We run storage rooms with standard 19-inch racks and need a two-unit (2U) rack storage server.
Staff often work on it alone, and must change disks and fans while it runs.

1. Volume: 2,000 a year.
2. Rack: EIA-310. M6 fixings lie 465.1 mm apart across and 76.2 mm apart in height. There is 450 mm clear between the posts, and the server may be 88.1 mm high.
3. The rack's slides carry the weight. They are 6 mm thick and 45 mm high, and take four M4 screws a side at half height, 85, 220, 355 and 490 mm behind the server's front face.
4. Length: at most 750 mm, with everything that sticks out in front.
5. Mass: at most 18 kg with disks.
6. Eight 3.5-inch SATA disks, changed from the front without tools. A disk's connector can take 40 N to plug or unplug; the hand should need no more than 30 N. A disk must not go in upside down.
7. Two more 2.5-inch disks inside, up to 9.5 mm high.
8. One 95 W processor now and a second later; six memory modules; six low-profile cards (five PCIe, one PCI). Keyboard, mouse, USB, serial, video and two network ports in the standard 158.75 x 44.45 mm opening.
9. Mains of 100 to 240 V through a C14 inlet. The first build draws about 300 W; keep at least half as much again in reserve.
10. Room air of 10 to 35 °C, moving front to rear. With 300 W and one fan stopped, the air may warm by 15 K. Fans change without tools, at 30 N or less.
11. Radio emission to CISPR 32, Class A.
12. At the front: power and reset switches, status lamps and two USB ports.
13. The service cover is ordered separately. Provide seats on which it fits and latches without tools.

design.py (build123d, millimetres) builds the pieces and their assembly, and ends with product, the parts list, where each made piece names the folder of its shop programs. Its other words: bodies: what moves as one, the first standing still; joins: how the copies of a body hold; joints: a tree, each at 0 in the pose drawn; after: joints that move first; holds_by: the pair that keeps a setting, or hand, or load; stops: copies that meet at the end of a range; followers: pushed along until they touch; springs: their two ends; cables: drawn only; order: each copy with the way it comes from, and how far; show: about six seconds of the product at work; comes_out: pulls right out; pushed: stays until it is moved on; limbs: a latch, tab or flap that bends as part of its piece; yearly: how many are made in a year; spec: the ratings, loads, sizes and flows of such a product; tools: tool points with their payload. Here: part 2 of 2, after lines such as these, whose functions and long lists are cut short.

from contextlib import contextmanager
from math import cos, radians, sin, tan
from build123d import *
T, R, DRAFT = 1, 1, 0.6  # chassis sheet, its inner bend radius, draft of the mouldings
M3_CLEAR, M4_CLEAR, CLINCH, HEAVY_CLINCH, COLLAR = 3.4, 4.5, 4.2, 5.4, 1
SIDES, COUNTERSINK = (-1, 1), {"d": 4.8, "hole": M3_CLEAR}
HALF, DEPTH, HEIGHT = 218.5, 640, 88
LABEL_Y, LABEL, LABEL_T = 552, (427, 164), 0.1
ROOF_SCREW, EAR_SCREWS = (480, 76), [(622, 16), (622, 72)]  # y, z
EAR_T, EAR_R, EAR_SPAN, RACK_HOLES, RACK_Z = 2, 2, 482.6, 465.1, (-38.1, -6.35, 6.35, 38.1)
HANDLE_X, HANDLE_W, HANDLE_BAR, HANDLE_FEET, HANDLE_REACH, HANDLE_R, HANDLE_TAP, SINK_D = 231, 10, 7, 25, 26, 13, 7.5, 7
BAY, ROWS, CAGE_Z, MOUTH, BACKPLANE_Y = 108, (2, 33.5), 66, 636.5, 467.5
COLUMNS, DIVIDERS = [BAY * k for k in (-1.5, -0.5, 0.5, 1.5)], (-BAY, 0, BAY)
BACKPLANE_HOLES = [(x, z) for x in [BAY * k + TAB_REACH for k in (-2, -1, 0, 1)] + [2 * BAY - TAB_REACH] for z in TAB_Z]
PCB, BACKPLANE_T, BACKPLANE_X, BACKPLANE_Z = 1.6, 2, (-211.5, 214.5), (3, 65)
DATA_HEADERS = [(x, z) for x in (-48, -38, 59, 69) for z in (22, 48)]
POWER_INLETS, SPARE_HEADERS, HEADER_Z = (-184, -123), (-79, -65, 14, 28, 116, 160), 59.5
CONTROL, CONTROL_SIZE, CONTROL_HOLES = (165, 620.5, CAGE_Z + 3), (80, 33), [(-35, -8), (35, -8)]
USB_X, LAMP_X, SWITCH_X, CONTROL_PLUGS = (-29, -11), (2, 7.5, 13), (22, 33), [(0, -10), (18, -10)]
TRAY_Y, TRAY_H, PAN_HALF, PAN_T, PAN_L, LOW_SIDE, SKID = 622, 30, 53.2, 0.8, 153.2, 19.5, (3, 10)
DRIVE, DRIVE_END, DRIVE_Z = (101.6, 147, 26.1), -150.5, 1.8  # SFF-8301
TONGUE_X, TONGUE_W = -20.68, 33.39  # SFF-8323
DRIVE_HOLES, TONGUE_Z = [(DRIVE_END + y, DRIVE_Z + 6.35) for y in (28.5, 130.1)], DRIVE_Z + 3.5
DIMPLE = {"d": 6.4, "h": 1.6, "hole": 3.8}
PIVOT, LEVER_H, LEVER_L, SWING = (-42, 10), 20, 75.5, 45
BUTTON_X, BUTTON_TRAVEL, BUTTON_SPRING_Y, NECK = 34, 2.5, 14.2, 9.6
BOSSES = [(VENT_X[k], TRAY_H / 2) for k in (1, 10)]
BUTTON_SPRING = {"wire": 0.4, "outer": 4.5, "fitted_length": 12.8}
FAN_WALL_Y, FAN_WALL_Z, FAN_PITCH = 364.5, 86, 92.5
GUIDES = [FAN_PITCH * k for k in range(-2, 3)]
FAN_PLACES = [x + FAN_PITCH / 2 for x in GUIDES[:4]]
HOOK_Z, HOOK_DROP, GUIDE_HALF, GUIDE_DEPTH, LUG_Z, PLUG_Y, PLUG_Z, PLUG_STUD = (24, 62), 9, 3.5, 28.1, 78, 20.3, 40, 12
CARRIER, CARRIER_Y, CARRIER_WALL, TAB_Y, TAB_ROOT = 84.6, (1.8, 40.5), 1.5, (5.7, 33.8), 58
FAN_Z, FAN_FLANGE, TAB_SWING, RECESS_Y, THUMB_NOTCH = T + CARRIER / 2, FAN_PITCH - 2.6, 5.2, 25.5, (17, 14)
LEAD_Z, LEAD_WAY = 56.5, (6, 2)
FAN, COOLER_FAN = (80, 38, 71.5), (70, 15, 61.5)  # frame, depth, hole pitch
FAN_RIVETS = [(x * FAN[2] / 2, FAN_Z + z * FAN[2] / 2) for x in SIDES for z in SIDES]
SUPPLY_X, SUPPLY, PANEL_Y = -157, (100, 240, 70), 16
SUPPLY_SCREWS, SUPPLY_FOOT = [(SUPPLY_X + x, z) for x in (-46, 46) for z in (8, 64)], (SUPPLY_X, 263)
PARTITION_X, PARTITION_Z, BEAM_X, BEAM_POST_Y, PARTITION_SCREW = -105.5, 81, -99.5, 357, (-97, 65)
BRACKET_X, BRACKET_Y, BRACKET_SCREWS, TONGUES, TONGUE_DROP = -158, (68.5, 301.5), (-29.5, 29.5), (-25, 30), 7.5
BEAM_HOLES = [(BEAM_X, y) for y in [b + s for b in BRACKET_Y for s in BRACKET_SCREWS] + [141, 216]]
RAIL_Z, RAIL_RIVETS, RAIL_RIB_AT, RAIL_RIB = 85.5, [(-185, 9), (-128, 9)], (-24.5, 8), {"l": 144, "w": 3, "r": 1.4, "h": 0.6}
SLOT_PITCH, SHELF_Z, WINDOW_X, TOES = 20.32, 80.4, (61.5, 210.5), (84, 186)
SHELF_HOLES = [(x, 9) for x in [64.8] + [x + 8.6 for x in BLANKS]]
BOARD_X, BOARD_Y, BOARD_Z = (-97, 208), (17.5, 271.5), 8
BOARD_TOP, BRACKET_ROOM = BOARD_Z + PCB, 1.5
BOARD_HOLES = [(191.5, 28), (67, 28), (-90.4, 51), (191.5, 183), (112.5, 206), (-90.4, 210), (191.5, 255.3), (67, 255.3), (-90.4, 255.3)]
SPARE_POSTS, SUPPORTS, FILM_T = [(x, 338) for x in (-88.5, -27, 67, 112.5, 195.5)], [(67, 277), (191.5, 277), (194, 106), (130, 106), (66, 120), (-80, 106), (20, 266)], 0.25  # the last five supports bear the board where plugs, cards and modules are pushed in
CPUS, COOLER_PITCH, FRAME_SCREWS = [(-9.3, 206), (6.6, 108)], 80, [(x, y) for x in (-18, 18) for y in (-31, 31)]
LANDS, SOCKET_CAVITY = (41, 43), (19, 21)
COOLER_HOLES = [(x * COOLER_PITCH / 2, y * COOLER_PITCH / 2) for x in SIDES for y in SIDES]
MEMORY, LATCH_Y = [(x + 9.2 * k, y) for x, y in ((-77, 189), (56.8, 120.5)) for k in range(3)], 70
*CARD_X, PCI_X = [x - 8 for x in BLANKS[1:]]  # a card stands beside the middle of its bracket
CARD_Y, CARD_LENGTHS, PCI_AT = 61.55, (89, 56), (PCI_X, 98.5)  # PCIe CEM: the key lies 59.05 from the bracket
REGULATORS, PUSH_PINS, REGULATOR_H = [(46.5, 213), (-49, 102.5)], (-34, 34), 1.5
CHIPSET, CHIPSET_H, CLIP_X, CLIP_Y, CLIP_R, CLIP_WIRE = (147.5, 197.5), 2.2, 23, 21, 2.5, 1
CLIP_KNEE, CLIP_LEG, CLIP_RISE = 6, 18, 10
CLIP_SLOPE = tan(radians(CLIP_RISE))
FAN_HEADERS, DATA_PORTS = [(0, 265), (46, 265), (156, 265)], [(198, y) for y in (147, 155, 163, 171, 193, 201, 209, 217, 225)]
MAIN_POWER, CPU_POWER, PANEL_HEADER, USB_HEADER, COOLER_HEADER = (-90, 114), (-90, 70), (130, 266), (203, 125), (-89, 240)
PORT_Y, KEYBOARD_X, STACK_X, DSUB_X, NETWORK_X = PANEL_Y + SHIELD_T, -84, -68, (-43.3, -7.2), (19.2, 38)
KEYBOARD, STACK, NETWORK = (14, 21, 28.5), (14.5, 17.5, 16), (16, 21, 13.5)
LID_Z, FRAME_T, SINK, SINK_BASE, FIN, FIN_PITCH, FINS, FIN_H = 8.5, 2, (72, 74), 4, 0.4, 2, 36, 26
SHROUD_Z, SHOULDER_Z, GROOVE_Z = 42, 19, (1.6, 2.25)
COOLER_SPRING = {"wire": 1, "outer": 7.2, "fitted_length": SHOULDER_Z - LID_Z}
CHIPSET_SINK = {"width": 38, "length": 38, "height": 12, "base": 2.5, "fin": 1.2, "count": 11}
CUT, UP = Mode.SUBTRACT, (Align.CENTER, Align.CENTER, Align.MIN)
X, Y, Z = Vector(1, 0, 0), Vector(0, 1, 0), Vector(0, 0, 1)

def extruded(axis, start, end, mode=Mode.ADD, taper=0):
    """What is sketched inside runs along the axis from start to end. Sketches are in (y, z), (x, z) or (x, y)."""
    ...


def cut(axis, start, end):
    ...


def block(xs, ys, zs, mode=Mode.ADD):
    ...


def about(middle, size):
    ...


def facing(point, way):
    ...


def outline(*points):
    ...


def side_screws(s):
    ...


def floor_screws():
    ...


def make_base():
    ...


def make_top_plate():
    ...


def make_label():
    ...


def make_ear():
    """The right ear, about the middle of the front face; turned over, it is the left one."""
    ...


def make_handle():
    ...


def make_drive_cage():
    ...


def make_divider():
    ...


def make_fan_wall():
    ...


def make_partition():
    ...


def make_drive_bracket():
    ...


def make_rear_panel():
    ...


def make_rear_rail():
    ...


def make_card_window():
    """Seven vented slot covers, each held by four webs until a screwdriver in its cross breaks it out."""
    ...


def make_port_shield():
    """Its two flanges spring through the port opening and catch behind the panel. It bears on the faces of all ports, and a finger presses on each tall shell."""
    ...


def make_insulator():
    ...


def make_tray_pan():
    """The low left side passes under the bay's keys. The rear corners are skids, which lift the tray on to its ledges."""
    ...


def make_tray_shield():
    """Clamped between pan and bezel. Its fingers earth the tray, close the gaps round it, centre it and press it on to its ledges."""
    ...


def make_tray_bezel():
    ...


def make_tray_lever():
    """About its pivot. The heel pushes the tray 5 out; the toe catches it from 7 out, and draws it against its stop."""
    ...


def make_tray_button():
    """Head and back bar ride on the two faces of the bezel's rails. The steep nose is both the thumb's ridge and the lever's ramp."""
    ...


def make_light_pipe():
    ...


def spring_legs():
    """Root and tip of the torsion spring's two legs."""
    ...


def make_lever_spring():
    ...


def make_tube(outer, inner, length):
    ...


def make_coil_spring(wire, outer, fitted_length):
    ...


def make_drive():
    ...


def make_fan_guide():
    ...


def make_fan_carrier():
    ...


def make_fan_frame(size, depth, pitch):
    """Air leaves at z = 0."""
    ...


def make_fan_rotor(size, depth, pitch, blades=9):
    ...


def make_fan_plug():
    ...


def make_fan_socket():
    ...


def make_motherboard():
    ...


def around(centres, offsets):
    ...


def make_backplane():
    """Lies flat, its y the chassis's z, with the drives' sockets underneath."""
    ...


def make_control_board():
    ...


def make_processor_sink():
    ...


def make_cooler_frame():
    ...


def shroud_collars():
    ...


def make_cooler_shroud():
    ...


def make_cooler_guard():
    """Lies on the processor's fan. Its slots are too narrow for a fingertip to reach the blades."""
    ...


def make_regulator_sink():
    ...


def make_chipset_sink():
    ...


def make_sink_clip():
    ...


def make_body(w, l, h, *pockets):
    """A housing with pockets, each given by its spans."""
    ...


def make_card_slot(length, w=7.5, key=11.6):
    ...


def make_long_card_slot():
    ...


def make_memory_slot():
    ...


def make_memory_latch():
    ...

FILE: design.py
def make_memory_module():
    with BuildPart() as module:
        Box(1.5, 133.35, 31.25, align=UP)
        with Locations((0, 0, 17)), GridLocations(0, 14, 1, 9):
            Box(3.6, 10, 13)
        with Locations((0, 0, 11.1)), GridLocations(0, 133.35, 1, 2):
            Box(2, 3, 3, mode=CUT)
    return module.part

def make_load_frame():
    """Frame, load plate and parked lever of an LGA1356 socket."""
    with BuildPart() as frame:
        with extruded("z", 0, 2):
            RectangleRounded(54, 70, 3)
        with extruded("z", 2, 6):
            RectangleRounded(52, 54, 5)
        block(about(0, 47), about(0, 51), (0, 5.2), CUT)
        block(about(0, 34), about(0, 37), (0, 6), CUT)
        block(about(0, 5), (-33, -26), (2, 6))
        with cut("z", 0, 2):
            with Locations(*FRAME_SCREWS):
                Circle(M3_CLEAR / 2)
            with GridLocations(17, 62, 2, 2):
                SlotOverall(8, 3)
        with BuildLine(Plane.XY.offset(2.2)):
            FilletPolyline((25, 33), (29, 33), (29, -28), (36, -28), (36, -14), radius=3)
        with BuildSketch(Plane.YZ.offset(25)), Locations((33, 2.2)):
            Circle(1)
        sweep()
    return frame.part


def make_backplate():
    with BuildPart() as plate:
        with extruded("z", -2.5, 0):
            RectangleRounded(COOLER_PITCH + 8, COOLER_PITCH + 8, 4)
            Rectangle(40, 44, mode=CUT)
        with extruded("z", 0, PCB + 0.4), Locations(*COOLER_HOLES):
            Circle(2.3)
        with cut("z", -2.5, 3), Locations(*COOLER_HOLES, *FRAME_SCREWS):
            Circle(1.5)
    return plate.part


def make_stack(*layers):
    """Blocks of width, length and height, one on another."""
    with BuildPart() as stack:
        z = 0
        for w, l, h in layers:
            block(about(0, w), about(0, l), (z, z := z + h))
    return stack.part


def make_port(w, l, h, *pockets):
    """A rear port whose face lies on y = 0."""
    with BuildPart() as port:
        block(about(0, w), (0, l), (0, h))
        for width, ys, zs in pockets:
            block(about(0, width), ys, zs, CUT)
    return port.part


def make_keyboard_port():
    with BuildPart() as port:
        add(make_port(*KEYBOARD))
        with cut("y", 0, 7), Locations((0, 14.3)), GridLocations(0, 15.5, 1, 2):
            Circle(4.8)
            Circle(3.7, mode=CUT)
    return port.part


def make_shelled_port(w, l, h, *pockets):
    with BuildPart() as port:
        add(make_port(w, l, h, *pockets))
        with cut("z", h - 0.3, h), Locations((0, 3.5)), GridLocations(9, 0, 2, 1):  # lanced tongues of the shell
            Rectangle(3, 7)
            Rectangle(1.8, 7, mode=CUT)
    return port.part


def make_dsub_port():
    with BuildPart() as port:
        add(make_port(31, 6, 12.5))
        block(about(0, 19), (6, 13), (0, 11))
        with extruded("y", -6, 0), Locations((0, 6.2)):
            Trapezoid(17.5, 8.4, 80, rotation=180)
            with GridLocations(25, 0, 2, 1):
                Circle(2.2)
    return port.part


def make_drive_socket():
    with BuildPart() as socket:
        add(make_body(41, 5.4, 8.5, (about(0, TONGUE_W + 0.4), about(0, 1.4), (3.5, 8.5))))
        with extruded("z", 8.5, 7, CUT, taper=45):
            Rectangle(TONGUE_W + 3.4, 4.4)
    return socket.part


def make_supply():
    w, l, h = SUPPLY
    with BuildPart() as supply:
        block(about(0, w), (0, l), (0, h))
        block(about(0, 16), (l, l + 12), (BOARD_Z - T, BOARD_Z))  # foot
        with cut("z", 0, BOARD_Z), Locations((0, SUPPLY_FOOT[1] - PANEL_Y)):
            Circle(M3_CLEAR / 2)
        with cut("z", h - 0.5, h), Locations((0, l - 5)), GridLocations(80, 0, 2, 1):  # lid screws
            Circle(3)
            Circle(2.6, mode=CUT)
            Rectangle(3, 0.7)
            Rectangle(0.7, 3)
        with cut("y", 0, 6), Locations(*[(x - SUPPLY_X, z - T) for x, z in SUPPLY_SCREWS]):
            Circle(1.75)
        with cut("y", 0, 3), Locations((13, h / 2)):  # fan grille
            for r in (27, 21, 15):
                Circle(r)
                Circle(r - 4.5, mode=CUT)
        block(about(-29, 22), (0, 20), about(h / 2, 30), CUT)
    return supply.part


def make_mains_inlet():  # IEC 60320 C14
    with BuildPart() as inlet:
        Box(30, 22, 20, align=UP)
        with cut("z", 3, 20):
            outline((-12.125, -8.15), (12.125, -8.15), (12.125, 3.5), (7.5, 8.15), (-7.5, 8.15), (-12.125, 3.5))
        for x, y, length in ((-7, -2, 12), (7, -2, 12), (0, 2, 15)):
            block(about(x, 2), about(y, 4), (3, 3 + length))
    return inlet.part


def make_turned(*profile, cross=0):
    """A fastener from its half section, which starts at the top of the head."""
    top = profile[0][1]
    with BuildPart() as turned:
        with BuildSketch(Plane.XZ):
            outline(*profile)
        revolve(axis=Axis.Z)
        if cross:
            with cut("z", top - cross / 4, top):
                Rectangle(cross, cross / 4)
                Rectangle(cross / 4, cross)
    return turned.part


def make_clip():  # DIN 6799
    with BuildPart() as clip, extruded("z", 0, 0.6):
        Circle(3.5)
        Circle(1.6, mode=CUT)
        Rectangle(4, 2.7, align=(Align.MIN, Align.CENTER), mode=CUT)
    return clip.part


def make_sunk_screw(d, length, head):
    return make_turned((0, 0), (head / 2, 0), (d / 2, (d - head) / 2), (d / 2, -length), (0, -length), cross=d)


def make_screw(d, length, head, high):
    return make_turned((0, high), (0.3 * head, high), (head / 2, 0.45 * high), (head / 2, 0), (d / 2, 0), (d / 2, -length), (0, -length), cross=d)


# ---- Places

BAYS = [(x, TRAY_Y, z) for z in ROWS for x in COLUMNS]
FANS = [(x, FAN_WALL_Y, 0) for x in FAN_PLACES[1:]]
ON_BACKPLANE, BACKPLANE_FACE = Pos(Y=BACKPLANE_Y) * Rot(X=90), BACKPLANE_Y - BACKPLANE_T
COOLER, ON_CHIPSET = Pos(*CPUS[0], BOARD_TOP), Pos(*CHIPSET, BOARD_TOP)
PIN_AT, SPRING_AT = Vector(*PIVOT, TRAY_H / 2), Vector(*PIVOT, (TRAY_H - LEVER_H) / 2 + T + R)
BUTTON_SEAT = Vector(BUTTON_X + 2, BUTTON_SPRING_Y, TRAY_H / 2)
CLIP_Z = CHIPSET_H + CHIPSET_SINK["base"] + CLIP_WIRE / 2
SCREWS = {  # all M3 x 5: where the head bears, and the way it faces
    "backplane": [((x, BACKPLANE_FACE, z), -Y) for x, z in BACKPLANE_HOLES],
    "control": [((*p, CONTROL[2] + PCB), Z) for p in around([CONTROL[:2]], CONTROL_HOLES)],
    "partition": [((PARTITION_SCREW[0], PANEL_Y - T, PARTITION_SCREW[1]), -Y)],
    "window": [((*SHELF_HOLES[k], SHELF_Z), Z) for k in (0, 2, 4)],
    "board": [((*p, BOARD_TOP), Z) for p in BOARD_HOLES] + [((*SUPPLY_FOOT, BOARD_Z + T), Z)],
    "brackets": [((*p, PARTITION_Z + T), Z) for p in BEAM_HOLES[:4]],
    "roof": [((s * (HALF + T), *ROOF_SCREW), s * X) for s in SIDES],
}
FLUSH_SCREWS = [(p, s * X) for s in SIDES for p in side_screws(s)] + [(p, -Z) for p in floor_screws()]
SPARE_PLUGS = Pos(-163, 127, T + SUPPLY[2]), Pos(-122.5, 169, T + SUPPLY[2]) * Rot(Z=-10), Pos(-190, 175, T + SUPPLY[2])
TIES = [(-57, 429, 30), (40, 429, 30)]


def at(places, piece, own=Location()):
    return [Pos(*p) * own * piece for p in places]


def on_board(places, piece, z=0):
    return at(places, piece, Pos(Z=BOARD_TOP + z))


if __name__ == "__main__":
    screw, inch_screw, ear, dsub = make_screw(3, 5, 5.6, 2.4), make_screw(3.5, 4.5, 6, 1.2), make_ear(), make_dsub_port()
    latch, fan_at = make_memory_latch(), facing((0, CARRIER_Y[1] - 2 - FAN[1], FAN_Z), Y)
    sunk_screw, flush_screw = make_sunk_screw(4, 8, SINK_D), make_sunk_screw(3, 4, COUNTERSINK["d"])
    shoulder_screw = make_turned((0, SHOULDER_Z + 3), (3, SHOULDER_Z + 3), (3.75, SHOULDER_Z + 2), (3.75, SHOULDER_Z), (2.25, SHOULDER_Z),
                                 (2.25, GROOVE_Z[1]), (1.6, GROOVE_Z[1]), (1.6, GROOVE_Z[0]), (2.25, GROOVE_Z[0]), (2.25, 0.4), (1.5, 0.4), (1.5, -3.6), (0, -3.6), cross=4)
    push_pin = make_turned((1.4, 11), (2, 11), (2.5, 10), (2.5, 3.5), (1.45, 3.5), (1.45, -PCB), (1.9, -PCB), (1, -4.5), (0.6, -4.5), (0.6, 4.5), (1.4, 4.5))
    snap_rivet = make_turned((1.2, 1.2), (2.6, 1.2), (3.4, 0), (2.1, 0), (2.1, -6), (2.7, -6), (1.8, -8.5), (1.2, -8.5))
    assembly = Compound(children=[
        make_base(),  # Base-1
        make_top_plate(),  # Top plate-1
        Pos(0, LABEL_Y, HEIGHT) * make_label(),  # Label-1
        *[Pos(0, DEPTH, HEIGHT / 2) * Rot(Y=a) * ear for a in (180, 0)],  # Rack ear
        *at([(s * HANDLE_X, DEPTH, HEIGHT / 2) for s in SIDES], make_handle()),  # Handle
        make_drive_cage(),  # Drive cage-1
        *at([(x, 0, 0) for x in DIVIDERS], make_divider()),  # Divider
        make_fan_wall(),  # Fan wall-1
        make_partition(),  # Partition-1

        *at([(BRACKET_X, y, PARTITION_Z) for y in BRACKET_Y], make_drive_bracket()),  # Drive bracket
        make_rear_panel(),  # Rear panel-1
        make_rear_rail(),  # Rear rail-1
        make_card_window(),  # Card window-1
        make_port_shield(),  # Port shield-1
        Pos(Z=T) * make_insulator(),  # Insulator-1
        *at(SUPPORTS, make_turned((0, BOARD_Z), (3.5, BOARD_Z), (5, T + FILM_T), (0, T + FILM_T))),  # Board support
        Pos(SUPPLY_X, PANEL_Y, T) * make_supply(),  # Power supply-1
        Pos(SUPPLY_X - 29, PANEL_Y + 20, T + SUPPLY[2] / 2) * Rot(90, 0, 90) * make_mains_inlet(),  # Mains inlet-1
        *at(BAYS, make_tray_pan()),  # Tray pan
        *at(BAYS, make_tray_shield()),  # Tray shield
        *at(BAYS, make_tray_bezel()),  # Tray bezel
        *at(BAYS, make_tray_lever(), Pos(PIN_AT)),  # Tray lever
        *at(BAYS, make_turned((0, 28), (1.05, 28), (1.05, 25.2), (1, 25.2), (1, 0), (0, 0)), Pos(*PIVOT, 1)),  # Lever pin
        *at(BAYS, make_lever_spring(), Pos(SPRING_AT)),  # Lever spring
        *at(BAYS, make_tray_button(), Pos(Z=TRAY_H / 2)),  # Tray button
        *at(BAYS, make_coil_spring(**BUTTON_SPRING), facing(BUTTON_SEAT, X)),  # Button spring
        *at(BAYS, make_light_pipe()),  # Light pipe
        *at(BAYS, make_drive()),  # Drive

        *at([Vector(b) + (x, -PAN_T, z) for b in BAYS for x, z in BOSSES], make_screw(2.2, 6.5, 4.2, 1.8), Rot(X=90)),  # Bezel screw
        *[Pos(*b) * facing((s * (PAN_HALF - DIMPLE["h"]), *p), s * X) * inch_screw for b in BAYS for s in SIDES for p in DRIVE_HOLES],  # Drive screw
        ON_BACKPLANE * make_backplane(),  # Backplane-1
        *at([(x + TONGUE_X, BACKPLANE_Y, z + TONGUE_Z) for x, _, z in BAYS], make_drive_socket(), Rot(X=-90)),  # Drive socket
        *at([(x, BACKPLANE_FACE, z) for x, z in DATA_HEADERS], make_body(7, 17, 8, (about(0, 4.6), about(0, 14), (2, 8))), Rot(X=90)),  # Data header
        *[place * make_stack((4.63, 14, 6), (6.4, 14, 10), (4.6, 11, 4)) for place in [Pos(x, BACKPLANE_FACE - 2, z) * Rot(X=90) for x, z in DATA_HEADERS] + [SPARE_PLUGS[0] * Pos(0, -14, 3.2) * Rot(-90, 0, 90)]],  # Data plug
        *[place * Pos(0, -10, 3.5) * Rot(X=-90) * make_stack((24, 7, 8), (22, 7, 13)) for place in SPARE_PLUGS[1:]],  # Power plug
        *at(TIES, make_tube(15, 13, 3), Rot(Y=90)),  # Cable tie
        Pos(*CONTROL) * make_control_board(),  # Control board-1
        *at([(x, FAN_WALL_Y, 0) for x in GUIDES], make_fan_guide()),  # Fan guide
        *at([(x, FAN_WALL_Y + PLUG_Y, PLUG_Z) for x in GUIDES[1:]], make_fan_socket()),  # Fan socket
        *at(FANS, make_fan_carrier()),  # Fan carrier
        *at(FANS, make_fan_frame(*FAN), fan_at),  # Fan frame
        *at(FANS, make_fan_rotor(*FAN, 7), fan_at),  # Fan rotor
        *at(FANS, make_fan_plug(), Pos(FAN_PITCH / 2, PLUG_Y, PLUG_Z)),  # Fan plug
        *at([Vector(f) + (x, CARRIER_Y[1], z) for f in FANS for x, z in FAN_RIVETS], snap_rivet, Rot(X=-90)),  # Fan rivet
        Pos(Z=BOARD_Z) * make_motherboard(),  # Motherboard-1
        *on_board(CPUS, make_body(46, 50, 5, (about(0, 42.6), about(0, 45.1), (4, 5)), (*[about(0, s) for s in SOCKET_CAVITY], (0, 4)))),  # Processor socket
        *on_board(CPUS, make_load_frame()),  # Load frame
        *on_board(CPUS, make_backplate(), -PCB),  # Backplate
        *on_board(around(CPUS, FRAME_SCREWS), make_screw(3, 6, 5.6, 2.4), 2),  # Frame screw
        *on_board(CPUS[:1], make_stack((42.5, 45, 1.2), (32, 35, LID_Z - 5.2)), 4),  # Processor
        *on_board(CPUS[1:], make_stack((34.8, 37, 1.2), (34, 37, 0.8), (42, 42, 1.2), (25, 25, 0.3)), 4),  # Socket cap
        *on_board(MEMORY, make_memory_slot()),  # Memory slot
        *[Pos(x, y, BOARD_TOP) * Rot(Z=a) * Pos(Y=LATCH_Y) * latch for x, y in MEMORY for a in (0, 180)],  # Memory latch
        *on_board(MEMORY[2:3], make_memory_module(), 2.5),  # Memory module
        *on_board([(CARD_X[0], CARD_Y + CARD_LENGTHS[0] / 2)], make_long_card_slot()),  # Long card slot
        *on_board([(x, CARD_Y + CARD_LENGTHS[1] / 2) for x in CARD_X[1:]], make_card_slot(CARD_LENGTHS[1])),  # Card slot
        *on_board([PCI_AT], make_card_slot(85, 9, 15)),  # PCI slot
        *on_board([(KEYBOARD_X, PORT_Y)], make_keyboard_port()),  # Keyboard port
        *on_board([(STACK_X, PORT_Y)], make_shelled_port(*STACK, *[(12.5, (0, 9), (z, z + 5.1)) for z in (1.2, 9.7)])),  # USB port
        *on_board([(DSUB_X[0], PORT_Y)], dsub),  # Serial port
        *on_board([(DSUB_X[1], PORT_Y)], dsub),  # Video port
        *on_board([(x, PORT_Y) for x in NETWORK_X], make_shelled_port(*NETWORK, (11.9, (0, 11), (5, 11.8)), (6.3, (0, 11), (3.4, 5)), (4.06, (0, 11), (1.6, 5)), (6.3, (2.4, 11), (1.6, 5)))),  # Network port
        *on_board(REGULATORS, make_body(7, 56, REGULATOR_H)),  # Regulator
        *on_board(REGULATORS, make_regulator_sink(), REGULATOR_H),  # Regulator sink
        *on_board(around(REGULATORS, [(0, y) for y in PUSH_PINS]), push_pin),  # Push pin
        ON_CHIPSET * make_body(27, 27, CHIPSET_H),  # Chipset-1
        ON_CHIPSET * Pos(Z=CHIPSET_H) * make_chipset_sink(),  # Chipset sink-1
        ON_CHIPSET * Pos(Z=CLIP_Z) * make_sink_clip(),  # Sink clip-1
        *[ON_CHIPSET * Rot(Z=a) * Pos(CLIP_X, CLIP_Y) * make_body(6, 2, 10, (about(0, 1.4), (-1, 1), (2, CLIP_Z + CLIP_WIRE / 2 + (CLIP_Y + 1 - CLIP_KNEE) * CLIP_SLOPE))) for a in (0, 180)],  # Clip anchor
        COOLER * Pos(Z=LID_Z) * make_processor_sink(),  # Processor sink-1
        COOLER * Pos(Z=LID_Z - FRAME_T) * make_cooler_frame(),  # Cooler frame-1
        COOLER * make_cooler_shroud(),  # Cooler shroud-1
        COOLER * Pos(Z=SHROUD_Z) * make_fan_frame(*COOLER_FAN),  # Cooler fan frame-1
        COOLER * Pos(Z=SHROUD_Z) * make_fan_rotor(*COOLER_FAN),  # Cooler fan rotor-1
        COOLER * Pos(Z=SHROUD_Z + COOLER_FAN[1]) * make_cooler_guard(),  # Cooler guard-1
        *on_board(around(CPUS[:1], [p[:2] for p in shroud_collars()]), make_screw(3, 18, 5.6, 2.4), SHROUD_Z + COOLER_FAN[1] + T),  # Fan screw
        *on_board(around(CPUS[:1], COOLER_HOLES), make_coil_spring(**COOLER_SPRING), LID_Z),  # Cooler spring
        *on_board(around(CPUS[:1], COOLER_HOLES), shoulder_screw),  # Shoulder screw
        *on_board(around(CPUS[:1], COOLER_HOLES), make_clip(), GROOVE_Z[0]),  # Screw clip
        *at(BOARD_HOLES + SPARE_POSTS + [SUPPLY_FOOT], make_tube(HEAVY_CLINCH, 3, BOARD_Z)),  # Board standoff
        *at([(*p, CAGE_Z - T) for p in around([CONTROL[:2]], CONTROL_HOLES)], make_tube(CLINCH, 3, 4)),  # Short standoff
        Pos(BEAM_X, BEAM_POST_Y, PARTITION_Z - T) * make_tube(CLINCH, 3, FAN_WALL_Z - PARTITION_Z),  # Beam standoff-1
        Pos(BEAM_X, BEAM_POST_Y, FAN_WALL_Z) * make_screw(3, 5, 5.6, 0.9),  # Wafer screw-1
        *[facing(*place) * screw for group in SCREWS.values() for place in group],  # Screw
        *[facing(*place) * flush_screw for place in FLUSH_SCREWS],  # Flush screw
        *at([(x, PANEL_Y - T, z) for x, z in SUPPLY_SCREWS], inch_screw, Rot(X=90)),  # Supply screw
        *[facing((s * (HALF + T + EAR_T), *p), s * X) * make_screw(4, 5, 7.6, 2.2) for s in SIDES for p in EAR_SCREWS],  # Ear screw
        *at([(s * HANDLE_X, DEPTH - EAR_T, HEIGHT / 2 + k * HANDLE_FEET) for s in SIDES for k in SIDES], sunk_screw, Rot(X=90)),  # Handle screw
        *at(RAIL_RIVETS, make_turned((1, 1), (2, 0.9), (3.2, 0.3), (3.2, 0), (1.6, 0), (1.6, -2), (2.3, -2), (1.7, -5), (1, -5)), Pos(Z=RAIL_Z)),  # Rivet
    ])


def copies(name, count, first=1):
    return [f"{name}-{k}" for k in range(first, first + count)]


def screws(group):
    before = list(SCREWS)[:list(SCREWS).index(group)]
    return copies("Screw", len(SCREWS[group]), 1 + sum(len(SCREWS[g]) for g in before))


def put(names, way=Z, travel=100, **more):
    return {"put": [names] if isinstance(names, str) else names, **({} if "path" in more else {"from": way, "travel": travel}), **more}


def by_way(names, places):
    """One step for the screws of each direction."""
    return [put([n for n, (_, w) in zip(names, places) if tuple(w) == way], way, 8) for way in dict.fromkeys(tuple(w) for _, w in places)]


def driven(group):
    return by_way(screws(group), SCREWS[group])


def made(name, material, finish):
    return {name: {"folder": name.lower().replace(" ", "_"), "material": material, "finish": finish}}


def bought(name, finish, material, grams, **more):
    return {"bought": name, "finish": finish, "material": material, "grams": grams, **more}


def thread(male, d, pitch, start, end):
    return {"male": male, "d": d, "pitch": pitch, "from": start, "to": end}


def cable(d, colour, points, shift=(0, 0, 0), body="frame"):
    """A lead through the points; it lies off them by the shift, and by a third of it at its ends."""
    p = [Vector(q) + Vector(shift) * (1 if 0 < k < len(points) - 1 else 1 / 3) for k, q in enumerate(points)]
    return {"d": d, "finish": f"{colour} plastic", "through": [[body, q, (p[min(k + 1, len(p) - 1)] - p[max(k - 1, 0)]).normalized()] for k, q in enumerate(p)]}


def loom(d, colours, points):
    return [cable(d, colour, points, (d * (k - (len(colours) - 1) / 2), 0, d * (k % 2) / 2)) for k, colour in enumerate(colours)]


def tray(k):
    return [f"{name}-{k}" for name in ("Tray pan", "Tray shield", "Tray bezel", "Lever pin", "Lever spring", "Button spring", "Light pipe", "Drive")] + copies("Bezel screw", 2, 2 * k - 1) + copies("Drive screw", 4, 4 * k - 3)


def tray_steps(k):
    return [{"group": f"front {k}", "steps": [
                put(f"Tray bezel-{k}"), put(f"Tray button-{k}", path=[-13 * X, 25 * Y]),
                put(f"Button spring-{k}", in_place="threaded"),  # squeezed, slipped over the button's peg and let go
                put(f"Lever spring-{k}", Y, 25), put(f"Tray lever-{k}", path=[-2 * X, 25 * Y]), put(f"Lever pin-{k}", Z, 30)]},
            {"group": f"tray {k}", "steps": [
                put(f"Tray pan-{k}"), put(f"Light pipe-{k}", path=[-0.8 * X, 20 * Z]), put(f"Tray shield-{k}", Y, 25), put(f"@front {k}", Y, 25),
                put(copies("Bezel screw", 2, 2 * k - 1), -Y, 10), put(f"Drive-{k}", path=[-12 * Y, 35 * Z]),
                put(copies("Drive screw", 2, 4 * k - 3), -X, 8), put(copies("Drive screw", 2, 4 * k - 1), X, 8)]}]


STEEL, PLASTIC, BLUE, BRIGHT = "galvanised steel DX51D", "PC-ABS V0", "#8fa9dc plastic", "#1f8fd8"
TRAYS, FAN_UNITS = list(enumerate(map(Vector, BAYS), 1)), list(enumerate(map(Vector, FANS), 1))
BAY_WALLS = ["Drive cage-1", *copies("Divider", 3)]
SOLDERED = [*copies("Processor socket", 2), *copies("Memory slot", 6), "Long card slot-1", *copies("Card slot", 4), "PCI slot-1", "Keyboard port-1", "USB port-1",
            "Serial port-1", "Video port-1", *copies("Network port", 2), *copies("Regulator", 2), "Chipset-1", *copies("Clip anchor", 2)]
CASE_FAN, TOP_FAN = "fan 80 x 80 x 38 12 V 12 W 100 CFM 350 Pa", "fan 70 x 70 x 15 12 V 4 W 38 CFM 70 Pa"
SUPPLY_UNIT, SLOT_UNIT = "2U power supply 100-240 V 550 W with fan, fuse, C14 inlet and harness", "DIMM socket, 240 pins"
PLUG_TIP, HARNESS, INLET_Y = BACKPLANE_FACE - 22, (SUPPLY_X, PANEL_Y + SUPPLY[1], 45), BACKPLANE_FACE - 10
TRUNK = [TIES[1], (112, 437, 32), (166, 427, 36), (198, 392, 42), (203, 360, 44), (205, 282, 44)]
POWER_WIRES = ("yellow", "black", "black", "red")

product = {
    "name": "2U rack storage server",
    "yearly": 2000,
    "pieces": {
        **{k: v for name in ("Base", "Top plate", "Drive cage", "Divider", "Fan wall", "Partition", "Drive bracket", "Rear panel", "Rear rail", "Card window", "Tray pan")
           for k, v in made(name, STEEL, "zinc steel").items()},
        **made("Rack ear", "steel DC01", "zinc steel"), **made("Handle", "aluminium 6061-T4", "aluminium"),
        **made("Label", "PET", "#dedde0 plastic"), **made("Insulator", "PC V0", "#25282a plastic"), **made("Port shield", "stainless steel 304", "stainless steel"),
        **made("Tray lever", "stainless steel 430", "stainless steel"), **made("Tray bezel", PLASTIC, "black plastic"), **made("Tray button", PLASTIC, BLUE),
        **made("Light pipe", "PC", "clear"), **made("Fan guide", PLASTIC, BLUE), **made("Fan carrier", PLASTIC, BLUE),
        **{k: v for name in ("Tray shield", "Lever spring", "Button spring", "Cooler spring", "Sink clip") for k, v in made(name, "stainless spring steel 301", "stainless steel").items()},
        # The motherboard's copper carries supply and management only
        **{k: v for name in ("Motherboard", "Backplane", "Control board") for k, v in made(name, "FR4", "#1f7a5c plastic").items()},
        **made("Processor sink", "copper", "copper"), **made("Cooler frame", "steel DC01", "nickel"), **made("Cooler shroud", "steel DC01", "nickel"), **made("Cooler guard", "steel DC01", "nickel"),
        **made("Regulator sink", "aluminium 6063-T6", "aluminium"), **made("Chipset sink", "aluminium 6063-T6", "aluminium"),
        "Power supply": bought(SUPPLY_UNIT, "zinc steel", "steel", 1600, threads=[thread(False, 3.5, 0.794, (x - SUPPLY_X, 0, z - T), (x - SUPPLY_X, 6, z - T)) for x, z in SUPPLY_SCREWS]),
        "Mains inlet": bought(SUPPLY_UNIT, "black plastic", "PA6", 12),
        "Drive": bought("3.5 in SATA disk drive 8 W", "aluminium", "aluminium", 620,
                        threads=[thread(False, 3.5, 0.794, (s * DRIVE[0] / 2, *p), (s * (DRIVE[0] / 2 - 5), *p)) for s in SIDES for p in DRIVE_HOLES]),
        "Drive socket": bought("SATA backplane receptacle, 22 pins, two board locks", "black plastic", "LCP", 2),
        "Data header": bought("SATA header, 7 pins, two board locks", "black plastic", "LCP", 1),
        "Data plug": bought("SATA cable plug", "black plastic", "PVC", 2),
        "Power plug": bought("SATA power cable plug", "black plastic", "PVC", 4),
        "Cable tie": bought("cable tie 2.5 x 100", "black plastic", "PA6", 0.3),
        "Fan frame": bought(CASE_FAN, "black plastic", "PBT", 110), "Fan rotor": bought(CASE_FAN, "black plastic", "PBT", 60),
        "Fan plug": bought("blind-mate fan plug, 4 pins, snap-in", "black plastic", "PA6", 1),
        "Fan rivet": bought("snap rivet 4.2, grip 6", "black plastic", "PA6", 0.2, flexible=True),
        "Fan socket": bought("blind-mate fan socket, 4 pins, with lead", "white plastic", "PA6", 1),
        "Cooler fan frame": bought(TOP_FAN, "black plastic", "PBT", 30), "Cooler fan rotor": bought(TOP_FAN, "#2c2e33 plastic", "PBT", 20),
        "Processor socket": bought("LGA1356 socket", "black plastic", "LCP", 12),
        "Load frame": bought("LGA1356 loading mechanism", "stainless steel", "stainless steel", 45),

        "Backplate": bought("LGA1356 backplate, insulated", "zinc steel", "steel", 110, threads=[thread(False, 3, 0.5, (*p, PCB + 0.4 if p in COOLER_HOLES else 0), (*p, -2.5)) for p in COOLER_HOLES + FRAME_SCREWS]),
        "Processor": bought("processor LGA1356 95 W", "nickel", "copper", 30),
        "Socket cap": bought("LGA1356 socket cap", "#4a4f58 plastic", "PC", 3),
        "Memory slot": bought(SLOT_UNIT, "#2b3f8c plastic", "PA6", 7), "Memory latch": bought(SLOT_UNIT, "#e6dfc3 plastic", "PA6", 0.5),
        "Memory module": bought("registered DIMM 32 GB 5 W", "#2f5a35 plastic", "FR4", 20),
        "Long card slot": bought("PCIe x16 socket", "black plastic", "PA6", 7), "Card slot": bought("PCIe x8 socket", "black plastic", "PA6", 5),
        "PCI slot": bought("PCI socket, 120 pins", "#ece8d8 plastic", "PA6", 8),
        "Keyboard port": bought("stacked mini-DIN socket", "nickel", "steel", 9), "USB port": bought("stacked USB-A socket", "nickel", "steel", 5),
        "Serial port": bought("D-sub 9 board plug", "black plastic", "PBT", 7), "Video port": bought("D-sub 15 HD board socket", "#2a4fb0 plastic", "PBT", 7),
        "Network port": bought("RJ45 jack with magnetics", "nickel", "brass", 6),
        "Regulator": bought("six-phase power stage, 5 W loss", "black plastic", "epoxy", 2),
        "Chipset": bought("chipset BGA 27 x 27, 8 W", "#2f5a35 plastic", "epoxy", 4),
        "Clip anchor": bought("heat sink solder anchor", "black plastic", "brass", 0.3),
        "Push pin": bought("heat sink push pin 3 mm", "white plastic", "PA6", 0.2, flexible=True),
        "Board support": bought("self-adhesive board support 10 x 6.75", "black plastic", "PA6", 0.4),
        "Lever pin": bought("knurled hinge pin 2 x 28, straight knurl at one end", "stainless steel", "stainless steel", 0.7),
        "Bezel screw": {"bought": "TAPPING 2.2x6.5"},
        "Screw": {"bought": "ISO7045 M3x5"}, "Frame screw": {"bought": "ISO7045 M3x6"}, "Fan screw": {"bought": "ISO7045 M3x18", "finish": "blackened steel"}, "Ear screw": {"bought": "ISO7380 M4x5"},
        "Board standoff": bought("self-clinching standoff M3 x 8, heavy wall 5.4", "zinc steel", "steel", 1, threads=[thread(False, 3, 0.5, (0, 0, BOARD_Z), (0, 0, 0))]),
        "Short standoff": {"bought": "STANDOFF M3x4"}, "Beam standoff": {"bought": "STANDOFF M3x5"}, "Screw clip": {"bought": "DIN6799 3.2"},
        "Flush screw": bought("small-head countersunk screw M3 x 4, head 4.8", "zinc steel", "steel", 0.2, threads=[thread(True, 3, 0.5, (0, 0, -0.9), (0, 0, -4))]),
        **{name: bought("wafer head screw 6-32 x 4.5", "nickel", "steel", 0.5, threads=[thread(True, 3.5, 0.794, (0, 0, 0), (0, 0, -4.5))]) for name in ("Drive screw", "Supply screw")},
        "Wafer screw": bought("wafer head screw M3 x 5", "nickel", "steel", 0.4, threads=[thread(True, 3, 0.5, (0, 0, 0), (0, 0, -5))]),
        "Handle screw": bought("undercut countersunk screw M4 x 8", "nickel", "steel", 1, threads=[thread(True, 4, 0.7, (0, 0, -1.5), (0, 0, -8))]),
        "Shoulder screw": bought("heat sink shoulder screw M3, 4.5 x 18.6, with clip groove", "nickel", "steel", 3.5, threads=[thread(True, 3, 0.5, (0, 0, 0.4), (0, 0, -3.6))]),
        "Rivet": bought("steel blind rivet 3.2 x 6, dome, zinc steel, grip 0.5 to 3", "zinc steel", "steel", 0.6, set=True),
    },
    "bodies": {
        "frame": ["Base-1"],
        **{name: body for k, _ in TRAYS for name, body in ((f"tray {k}", tray(k)), (f"lever {k}", [f"Tray lever-{k}"]), (f"button {k}", [f"Tray button-{k}"]))},
        **{name: body for k, _ in FAN_UNITS for name, body in ((f"fan {k}", [f"Fan {p}-{k}" for p in ("carrier", "frame", "plug")] + copies("Fan rivet", 4, 4 * k - 3)), (f"rotor {k}", [f"Fan rotor-{k}"]))},
        "cooler rotor": ["Cooler fan rotor-1"],
    },

    "joins": [
        *[[wall, "Base-1", "weld"] for wall in BAY_WALLS], *[[wall, "Drive cage-1", "weld"] for wall in BAY_WALLS[1:]],  # spot welds, in a jig that sets the bays
        # All standoffs are clinched: the sheet flows into a groove under their heads
        *[[post, "Base-1", "press"] for post in copies("Board standoff", 15)],
        *[[post, "Drive cage-1", "press"] for post in copies("Short standoff", 2)], ["Beam standoff-1", "Partition-1", "press"],
        ["Label-1", "Top plate-1", "glue"], ["Insulator-1", "Base-1", "glue"], *[[support, "Insulator-1", "glue"] for support in copies("Board support", len(SUPPORTS))],  # self-adhesive
        ["Port shield-1", "Rear panel-1", "snap"], *[[guide, "Fan wall-1", "snap"] for guide in copies("Fan guide", 5)],
        *[[f"Fan socket-{k}", f"Fan guide-{k + 1}", "snap"] for k in range(1, 5)],
        *[[f"Fan plug-{k}", f"Fan carrier-{k}", "snap"] for k, _ in FAN_UNITS], *[[rivet, f"Fan frame-{k}", "snap"] for k, _ in FAN_UNITS for rivet in copies("Fan rivet", 4, 4 * k - 3)],
        # The pin bites with its knurl and the pipe is glued at its pegs; a data plug is held by its header's contacts and detent, and pulls out by hand
        *[join for k, _ in TRAYS for join in ([f"Lever pin-{k}", f"Tray bezel-{k}", "press"], [f"Light pipe-{k}", f"Tray pan-{k}", "glue"], [f"Drive socket-{k}", "Backplane-1", "solder"],
                                              [f"Data header-{k}", "Backplane-1", "solder"], [f"Data plug-{k}", f"Data header-{k}", "press"])],
        ["Data plug-9", "Power supply-1", "rests"], *[[plug, "Power supply-1", "rests"] for plug in copies("Power plug", 2)],
        *[[part, "Motherboard-1", "solder"] for part in SOLDERED], *[[pin, "Motherboard-1", "snap"] for pin in copies("Push pin", 4)],
        ["Socket cap-1", "Load frame-2", "snap"], *[["Memory module-1", latch, "snap"] for latch in copies("Memory latch", 2, 5)],
        *[[f"Regulator sink-{k}", f"Regulator-{k}", "glue"] for k in (1, 2)], ["Chipset sink-1", "Chipset-1", "glue"],  # thermal tape
        ["Cooler frame-1", "Processor sink-1", "solder"], ["Cooler shroud-1", "Processor sink-1", "solder"],
    ],
    "joints": [
        *[joint for k, bay in TRAYS for joint in (
            {"name": f"tray {k}", "type": "slide", "on": "frame", "moves": f"tray {k}", "at": bay, "axis": Y, "range": [0, 170], "comes_out": True, "after": {f"button {k}": BUTTON_TRAVEL, f"lever {k}": SWING}},
            {"name": f"lever {k}", "type": "hinge", "on": f"tray {k}", "moves": f"lever {k}", "at": bay + PIN_AT, "axis": Z, "range": [0, SWING], "after": {f"button {k}": BUTTON_TRAVEL},
             "holds_by": [f"Tray lever-{k}", f"Tray button-{k}"]},
            {"name": f"button {k}", "type": "slide", "on": f"tray {k}", "moves": f"button {k}", "at": bay + BUTTON_SEAT, "axis": X, "range": [0, BUTTON_TRAVEL]})],
        *[joint for k, fan in FAN_UNITS for joint in (
            {"name": f"fan {k}", "type": "slide", "on": "frame", "moves": f"fan {k}", "at": fan, "axis": Z, "range": [0, 90], "comes_out": True, "after": {f"fan latch {k}": TAB_SWING},
             "holds_by": "hand"},  # while it is lifted; at home its barb lies under the guide's lug
            {"name": f"rotor {k}", "type": "hinge", "on": f"fan {k}", "moves": f"rotor {k}", "at": fan + (0, 20, FAN_Z), "axis": Y})],
        {"name": "cooler rotor", "type": "hinge", "on": "frame", "moves": "cooler rotor", "at": (*CPUS[0], BOARD_TOP + SHROUD_Z), "axis": Z},
    ],
    "followers": [{"joint": f"tray {k}", "between": [f"Tray lever-{k}", BAY_WALLS[(k - 1) % 4]], "pushed": True} for k, _ in TRAYS],
    "stops": [stop for k, _ in TRAYS for stop in ({"joint": f"button {k}", "at": BUTTON_TRAVEL, "between": [f"Tray button-{k}", f"Tray bezel-{k}"]},
                                                  {"joint": f"lever {k}", "at": SWING, "between": [f"Tray lever-{k}", f"Tray bezel-{k}"]},
                                                  {"joint": f"tray {k}", "at": 0, "between": [f"Tray pan-{k}", BAY_WALLS[(k - 1) % 4]]})],
    "limbs": [{"name": f"fan latch {k}", "of": f"Fan carrier-{k}", "box": [[CARRIER / 2 - 2.2, TAB_Y[0] - 0.5, TAB_ROOT], [CARRIER / 2 + 5, TAB_Y[1] + 0.5, FAN_Z + CARRIER / 2]],
               "at": fan + (CARRIER / 2 - 1, PLUG_Y, TAB_ROOT), "axis": -Y, "range": [0, TAB_SWING]} for k, fan in FAN_UNITS],
    "springs": [spring for k, bay in TRAYS for spring in (
        {"copy": f"Lever spring-{k}", "from": [f"lever {k}", bay + SPRING_AT + spring_legs()[0][1]], "to": [f"tray {k}", bay + SPRING_AT + spring_legs()[1][1]]},
        {"copy": f"Button spring-{k}", "from": [f"button {k}", bay + BUTTON_SEAT], "to": [f"tray {k}", bay + BUTTON_SEAT + BUTTON_SPRING["fitted_length"] * X]})],
    "cables": [
        *[cable(2.6, BRIGHT, [(x, PLUG_TIP, z), (x - 12, 436, 34), *([(-104 - 7 * k, 438, 30), (-122 - 8 * k, 424, 28), (-102 - 6 * k, 412, 28), TIES[0]] if k < 4 else
                                                                    [TIES[1], TIES[0], (-84 - 4 * k, 432, 24), (-90 - 4 * k, 422, 24), (-80, 421, 26), TIES[0]]),
                              *TRUNK, (202, port[1] + 28, 42), (*port, BOARD_TOP + 8)], (3.6 * cos(radians(45 * k)), 4 * cos(radians(45 * k)), 4 * sin(radians(45 * k))))
          for k, ((x, z), port) in enumerate(zip(DATA_HEADERS, DATA_PORTS))],
        cable(17, "black", TRUNK[2:]),  # sleeve
        *[wire for x, bow in zip(POWER_INLETS, (-186, -208)) for wire in loom(2, POWER_WIRES, [HARNESS, (-198, 330, 48), (-202, 368, 50), (bow, 412, 56), ((x + bow) / 2 - 12, 446, 60), (x, INLET_Y, HEADER_Z)])],
        cable(15, "#2e201d", [HARNESS, (-130, 298, 42), (-103, 302, 42), (-85, 285, 48), (-86, 200, 50), (-84, 128, 46)]),  # sleeved main harness
        *loom(2.4, ("orange", "#1d4fb5", "#1d9a7a", "black", "black", "red", "red"), [(-84, 130, 46), (-82, 116, 42), (-86, 113, 32), (*MAIN_POWER, BOARD_TOP + 11)]),
        *loom(2.4, ("black", "yellow", "black", "yellow"), [(-86, 130, 46), (-90, 95, 46), (-90, 76, 38), (*CPU_POWER, BOARD_TOP + 11)]),
        *[wire for x, (u, v), bow in zip(GUIDES[2:], FAN_HEADERS, (40, 90, 178)) for wire in loom(1.2, ("yellow", "white", "black", "red"), [
            (x, FAN_WALL_Y + PLUG_Y, PLUG_Z - 20), (x, FAN_WALL_Y + 10, 8.5), (x, FAN_WALL_Y - 8, 8.5), (bow - 4, 305, 22), (bow + 2, 258, 30), ((bow + u) / 2 + 6, 247, 30), (u, v, BOARD_TOP + 7)])],
        *[cable(6, "black", [(x, FAN_WALL_Y + v, 8.5) for v in (6, -6)]) for x in GUIDES[2:]], cable(11, "black", [(-200.5, 353, 49), (-202, 368, 50)]),  # sleeves in the fan wall
        *loom(1, ("red", "yellow", "#1d4fb5"), [(25, 182, 56), (44, 208, 44), (28, 243, 40), (-12, 253, 38), (-50, 248, 44), (-80, 243, 32), (*COOLER_HEADER, BOARD_TOP + 7)]),
        *[cable(d, "black", [Vector(CONTROL) + (u, v - 4, PCB + 2.5), Vector(CONTROL) + (u, v - 30, PCB + 2.5), (180 + u / 2, 470, 74), (188 + u / 3, 410, 62), (203, 362, 62), (209, 290, 60), *rest]) for d, (u, v), rest in (
            (5, CONTROL_PLUGS[1], [(211, 205, 56), (200, 218, 60), (160, 256, 42), (*PANEL_HEADER, BOARD_TOP + 7)]), (4.5, CONTROL_PLUGS[0], [(212, 170, 50), (211, 70, 44), (207, 95, 40), (*USB_HEADER, BOARD_TOP + 7)]),
            (3, CONTROL_PLUGS[1], [(212, 185, 50), (205, 160, 52), (192, 192, 52), (160, 232, 40), (*PANEL_HEADER, BOARD_TOP + 7)]))],
        cable(11, "black", [(160, 256, 42), (134, 265, 30)]),  # sleeve
        *[cable(1.2, colour, [fan + p + v * Y for p in ((34, 10, 64), (36.5, PLUG_Y - 1, 61), (39.5, PLUG_Y, LEAD_Z), (44, PLUG_Y, LEAD_Z), (FAN_PITCH / 2, PLUG_Y, PLUG_Z + PLUG_STUD + 2))], body=f"fan {k}")
          for k, fan in FAN_UNITS for colour, v in (("red", -2), ("black", 2))],
        cable(2.6, BRIGHT, [(SPARE_PLUGS[0] * Pos(0, 6, 3.2)).position, (-165, 200, 74), (-150, 240, 75), (-118, 272, 74), (-101, 305, 50), (-75, 352, 40), (170, 354, 8), (208, 325, 40), (207, 270, 52), (*DATA_PORTS[8], BOARD_TOP + 8)]),
        *loom(2, POWER_WIRES[::-1], [(SPARE_PLUGS[1] * Pos(0, 11, 3.5)).position, (-116, 215, 75), (-130, 245, 75), (-160, 262, 73), (-165, 275, 55), HARNESS]),
        *loom(2, POWER_WIRES[::-1], [(SPARE_PLUGS[2] * Pos(0, 11, 3.5)).position, (-196, 215, 75), (-200, 245, 75), (-200, 262, 73), (-190, 275, 55), HARNESS]),
    ],
    "order": [
        put("Base-1"), put(copies("Board standoff", 15), -Z, 10),
        {"group": "cage", "steps": [put("Drive cage-1"), put(copies("Short standoff", 2), -Z, 6), put(copies("Divider", 3), -Z, 70)]}, put("@cage", Y, 180),
        {"group": "backplane", "steps": [put("Backplane-1"), put(copies("Drive socket", 8), Y, 10), put(copies("Data header", 8), -Y, 10)]},
        put("@backplane", path=[-18 * Y, -sum(BACKPLANE_X) / 2 * X, 90 * Z]), *driven("backplane"), put("Control board-1", path=[-10 * Y, 30 * Z]), *driven("control"),
        {"group": "fan wall", "steps": [put("Fan wall-1"), put(copies("Fan guide", 5), path=[HOOK_DROP * Z, 10 * Y]), put(copies("Fan socket", 4), Z, 60)]},
        put("@fan wall", path=[8 * Z, -400 * Y]),
        {"group": "partition", "steps": [put("Partition-1"), put("Beam standoff-1", -Z, 8)]}, put("@partition", -Y, 370), put("Wafer screw-1", Z, 8),
        put("Rear panel-1", -Y, 20), put("Port shield-1", Y, 10), put("Card window-1"), put("Rear rail-1", -Y, 20), put(copies("Rivet", 2), Z, 8),
        *by_way(copies("Flush screw", len(FLUSH_SCREWS)), FLUSH_SCREWS), *driven("partition"), *driven("window"),
        put(["Power supply-1", "Mains inlet-1"]), put(copies("Supply screw", 4), -Y, 8), put("Insulator-1", path=[12 * Z, 5 * X, 90 * Z]), put(copies("Board support", len(SUPPORTS))),
        {"group": "cooler", "steps": [put("Processor sink-1"), put("Cooler frame-1", -Z), put("Cooler shroud-1"), put(["Cooler fan frame-1", "Cooler fan rotor-1"]), put("Cooler guard-1"), put(copies("Fan screw", 4)),
                                      put(copies("Cooler spring", 4)), put(copies("Shoulder screw", 4)), put(copies("Screw clip", 4), -X, 8)]},
        {"group": "motherboard", "steps": [
            put("Motherboard-1"), put(SOLDERED + copies("Memory latch", 12)), put(copies("Backplate", 2), -Z), put("Processor-1"), put(copies("Load frame", 2)), put(copies("Frame screw", 8)), put("Socket cap-1"),
            put(copies("Regulator sink", 2) + ["Chipset sink-1"]), put(copies("Push pin", 4)), put("Sink clip-1"),
            put("@cooler")]},  # the cooler sits on thermal paste, which isn't drawn
        put("@motherboard", path=[8 * Y, 8 * Z, 2.25 * X, 90 * Z]), *driven("board"), put("Memory module-1"),
        put(copies("Data plug", 8), -Y, 10), put(["Data plug-9", *copies("Power plug", 2)]), put(copies("Cable tie", 2), in_place="tied"), put(copies("Drive bracket", 2), path=[9 * X, 30 * Z]), *driven("brackets"),
        put("Top plate-1"), *driven("roof"), put("Label-1"),
        *[step for k, s in enumerate(SIDES, 1) for step in (
            {"group": f"ear {k}", "steps": [put(f"Rack ear-{k}"), put(f"Handle-{k}", Y), put(copies("Handle screw", 2, 2 * k - 1), -Y, 12)]},
            put(f"@ear {k}", s * X), put(copies("Ear screw", 2, 2 * k - 1), s * X, 8))],
        *[step for k, _ in FAN_UNITS for step in (
            {"group": f"fan {k}", "steps": [put(f"Fan carrier-{k}"), put([f"Fan frame-{k}", f"Fan rotor-{k}"], -Y, 45), put(copies("Fan rivet", 4, 4 * k - 3), Y, 12), put(f"Fan plug-{k}", X, 10)]}, put(f"@fan {k}"))],
        *[step for k, _ in TRAYS for step in tray_steps(k)], *[put([f"@tray {k}" for k, bay in TRAYS if bay.Z == z], Y, 180) for z in ROWS],  # trays go in with their levers open, which are then pressed shut
    ],
    "show": [
        {"light": True, "move": {"cooler rotor": 720, **{f"rotor {k}": 720 for k, _ in FAN_UNITS}}, "seconds": 1.5, "steady": True},
        {"move": {"button 6": BUTTON_TRAVEL, "fan latch 2": TAB_SWING}, "seconds": 0.5}, {"move": {"lever 6": SWING}, "seconds": 0.7},
        {"move": {"tray 6": 130, "fan 2": 85}, "seconds": 1.5}, {"move": {"tray 6": 5, "fan 2": 0}, "seconds": 1.5}, {"move": {"lever 6": 0}, "seconds": 0.5}, {"move": {"button 6": 0, "fan latch 2": 0}, "seconds": 0.4},
    ],
    "spec": {
        "size": [EAR_SPAN, DEPTH + HANDLE_REACH, HEIGHT], "volts": 230, "watts": 550,
        "mates": [["Rack ear-1", "rack 19 2U"], ["Drive-1", "drive 3.5"], ["Tray pan-1", "drive 3.5 bay"], ["Fan frame-1", "fan 80"], ["Mains inlet-1", "C14"],
                  ["Memory module-1", "DIMM"], ["Network port-1", "RJ45 jack"]],
        "swap": {"pull": Y, "grip": "Tray lever-6", "release": "button 6", "tools": False},
        "work": [{"drive": "lever 6", "by": "finger", "out": "tray 6", "travel": 5, "newtons": 30}],
        "air": {"in": Y, "watts": 300, "rise": 15},
    },
}
for name in ("Port shield", "Sink clip"):
    product["pieces"][name]["flexible"] = True
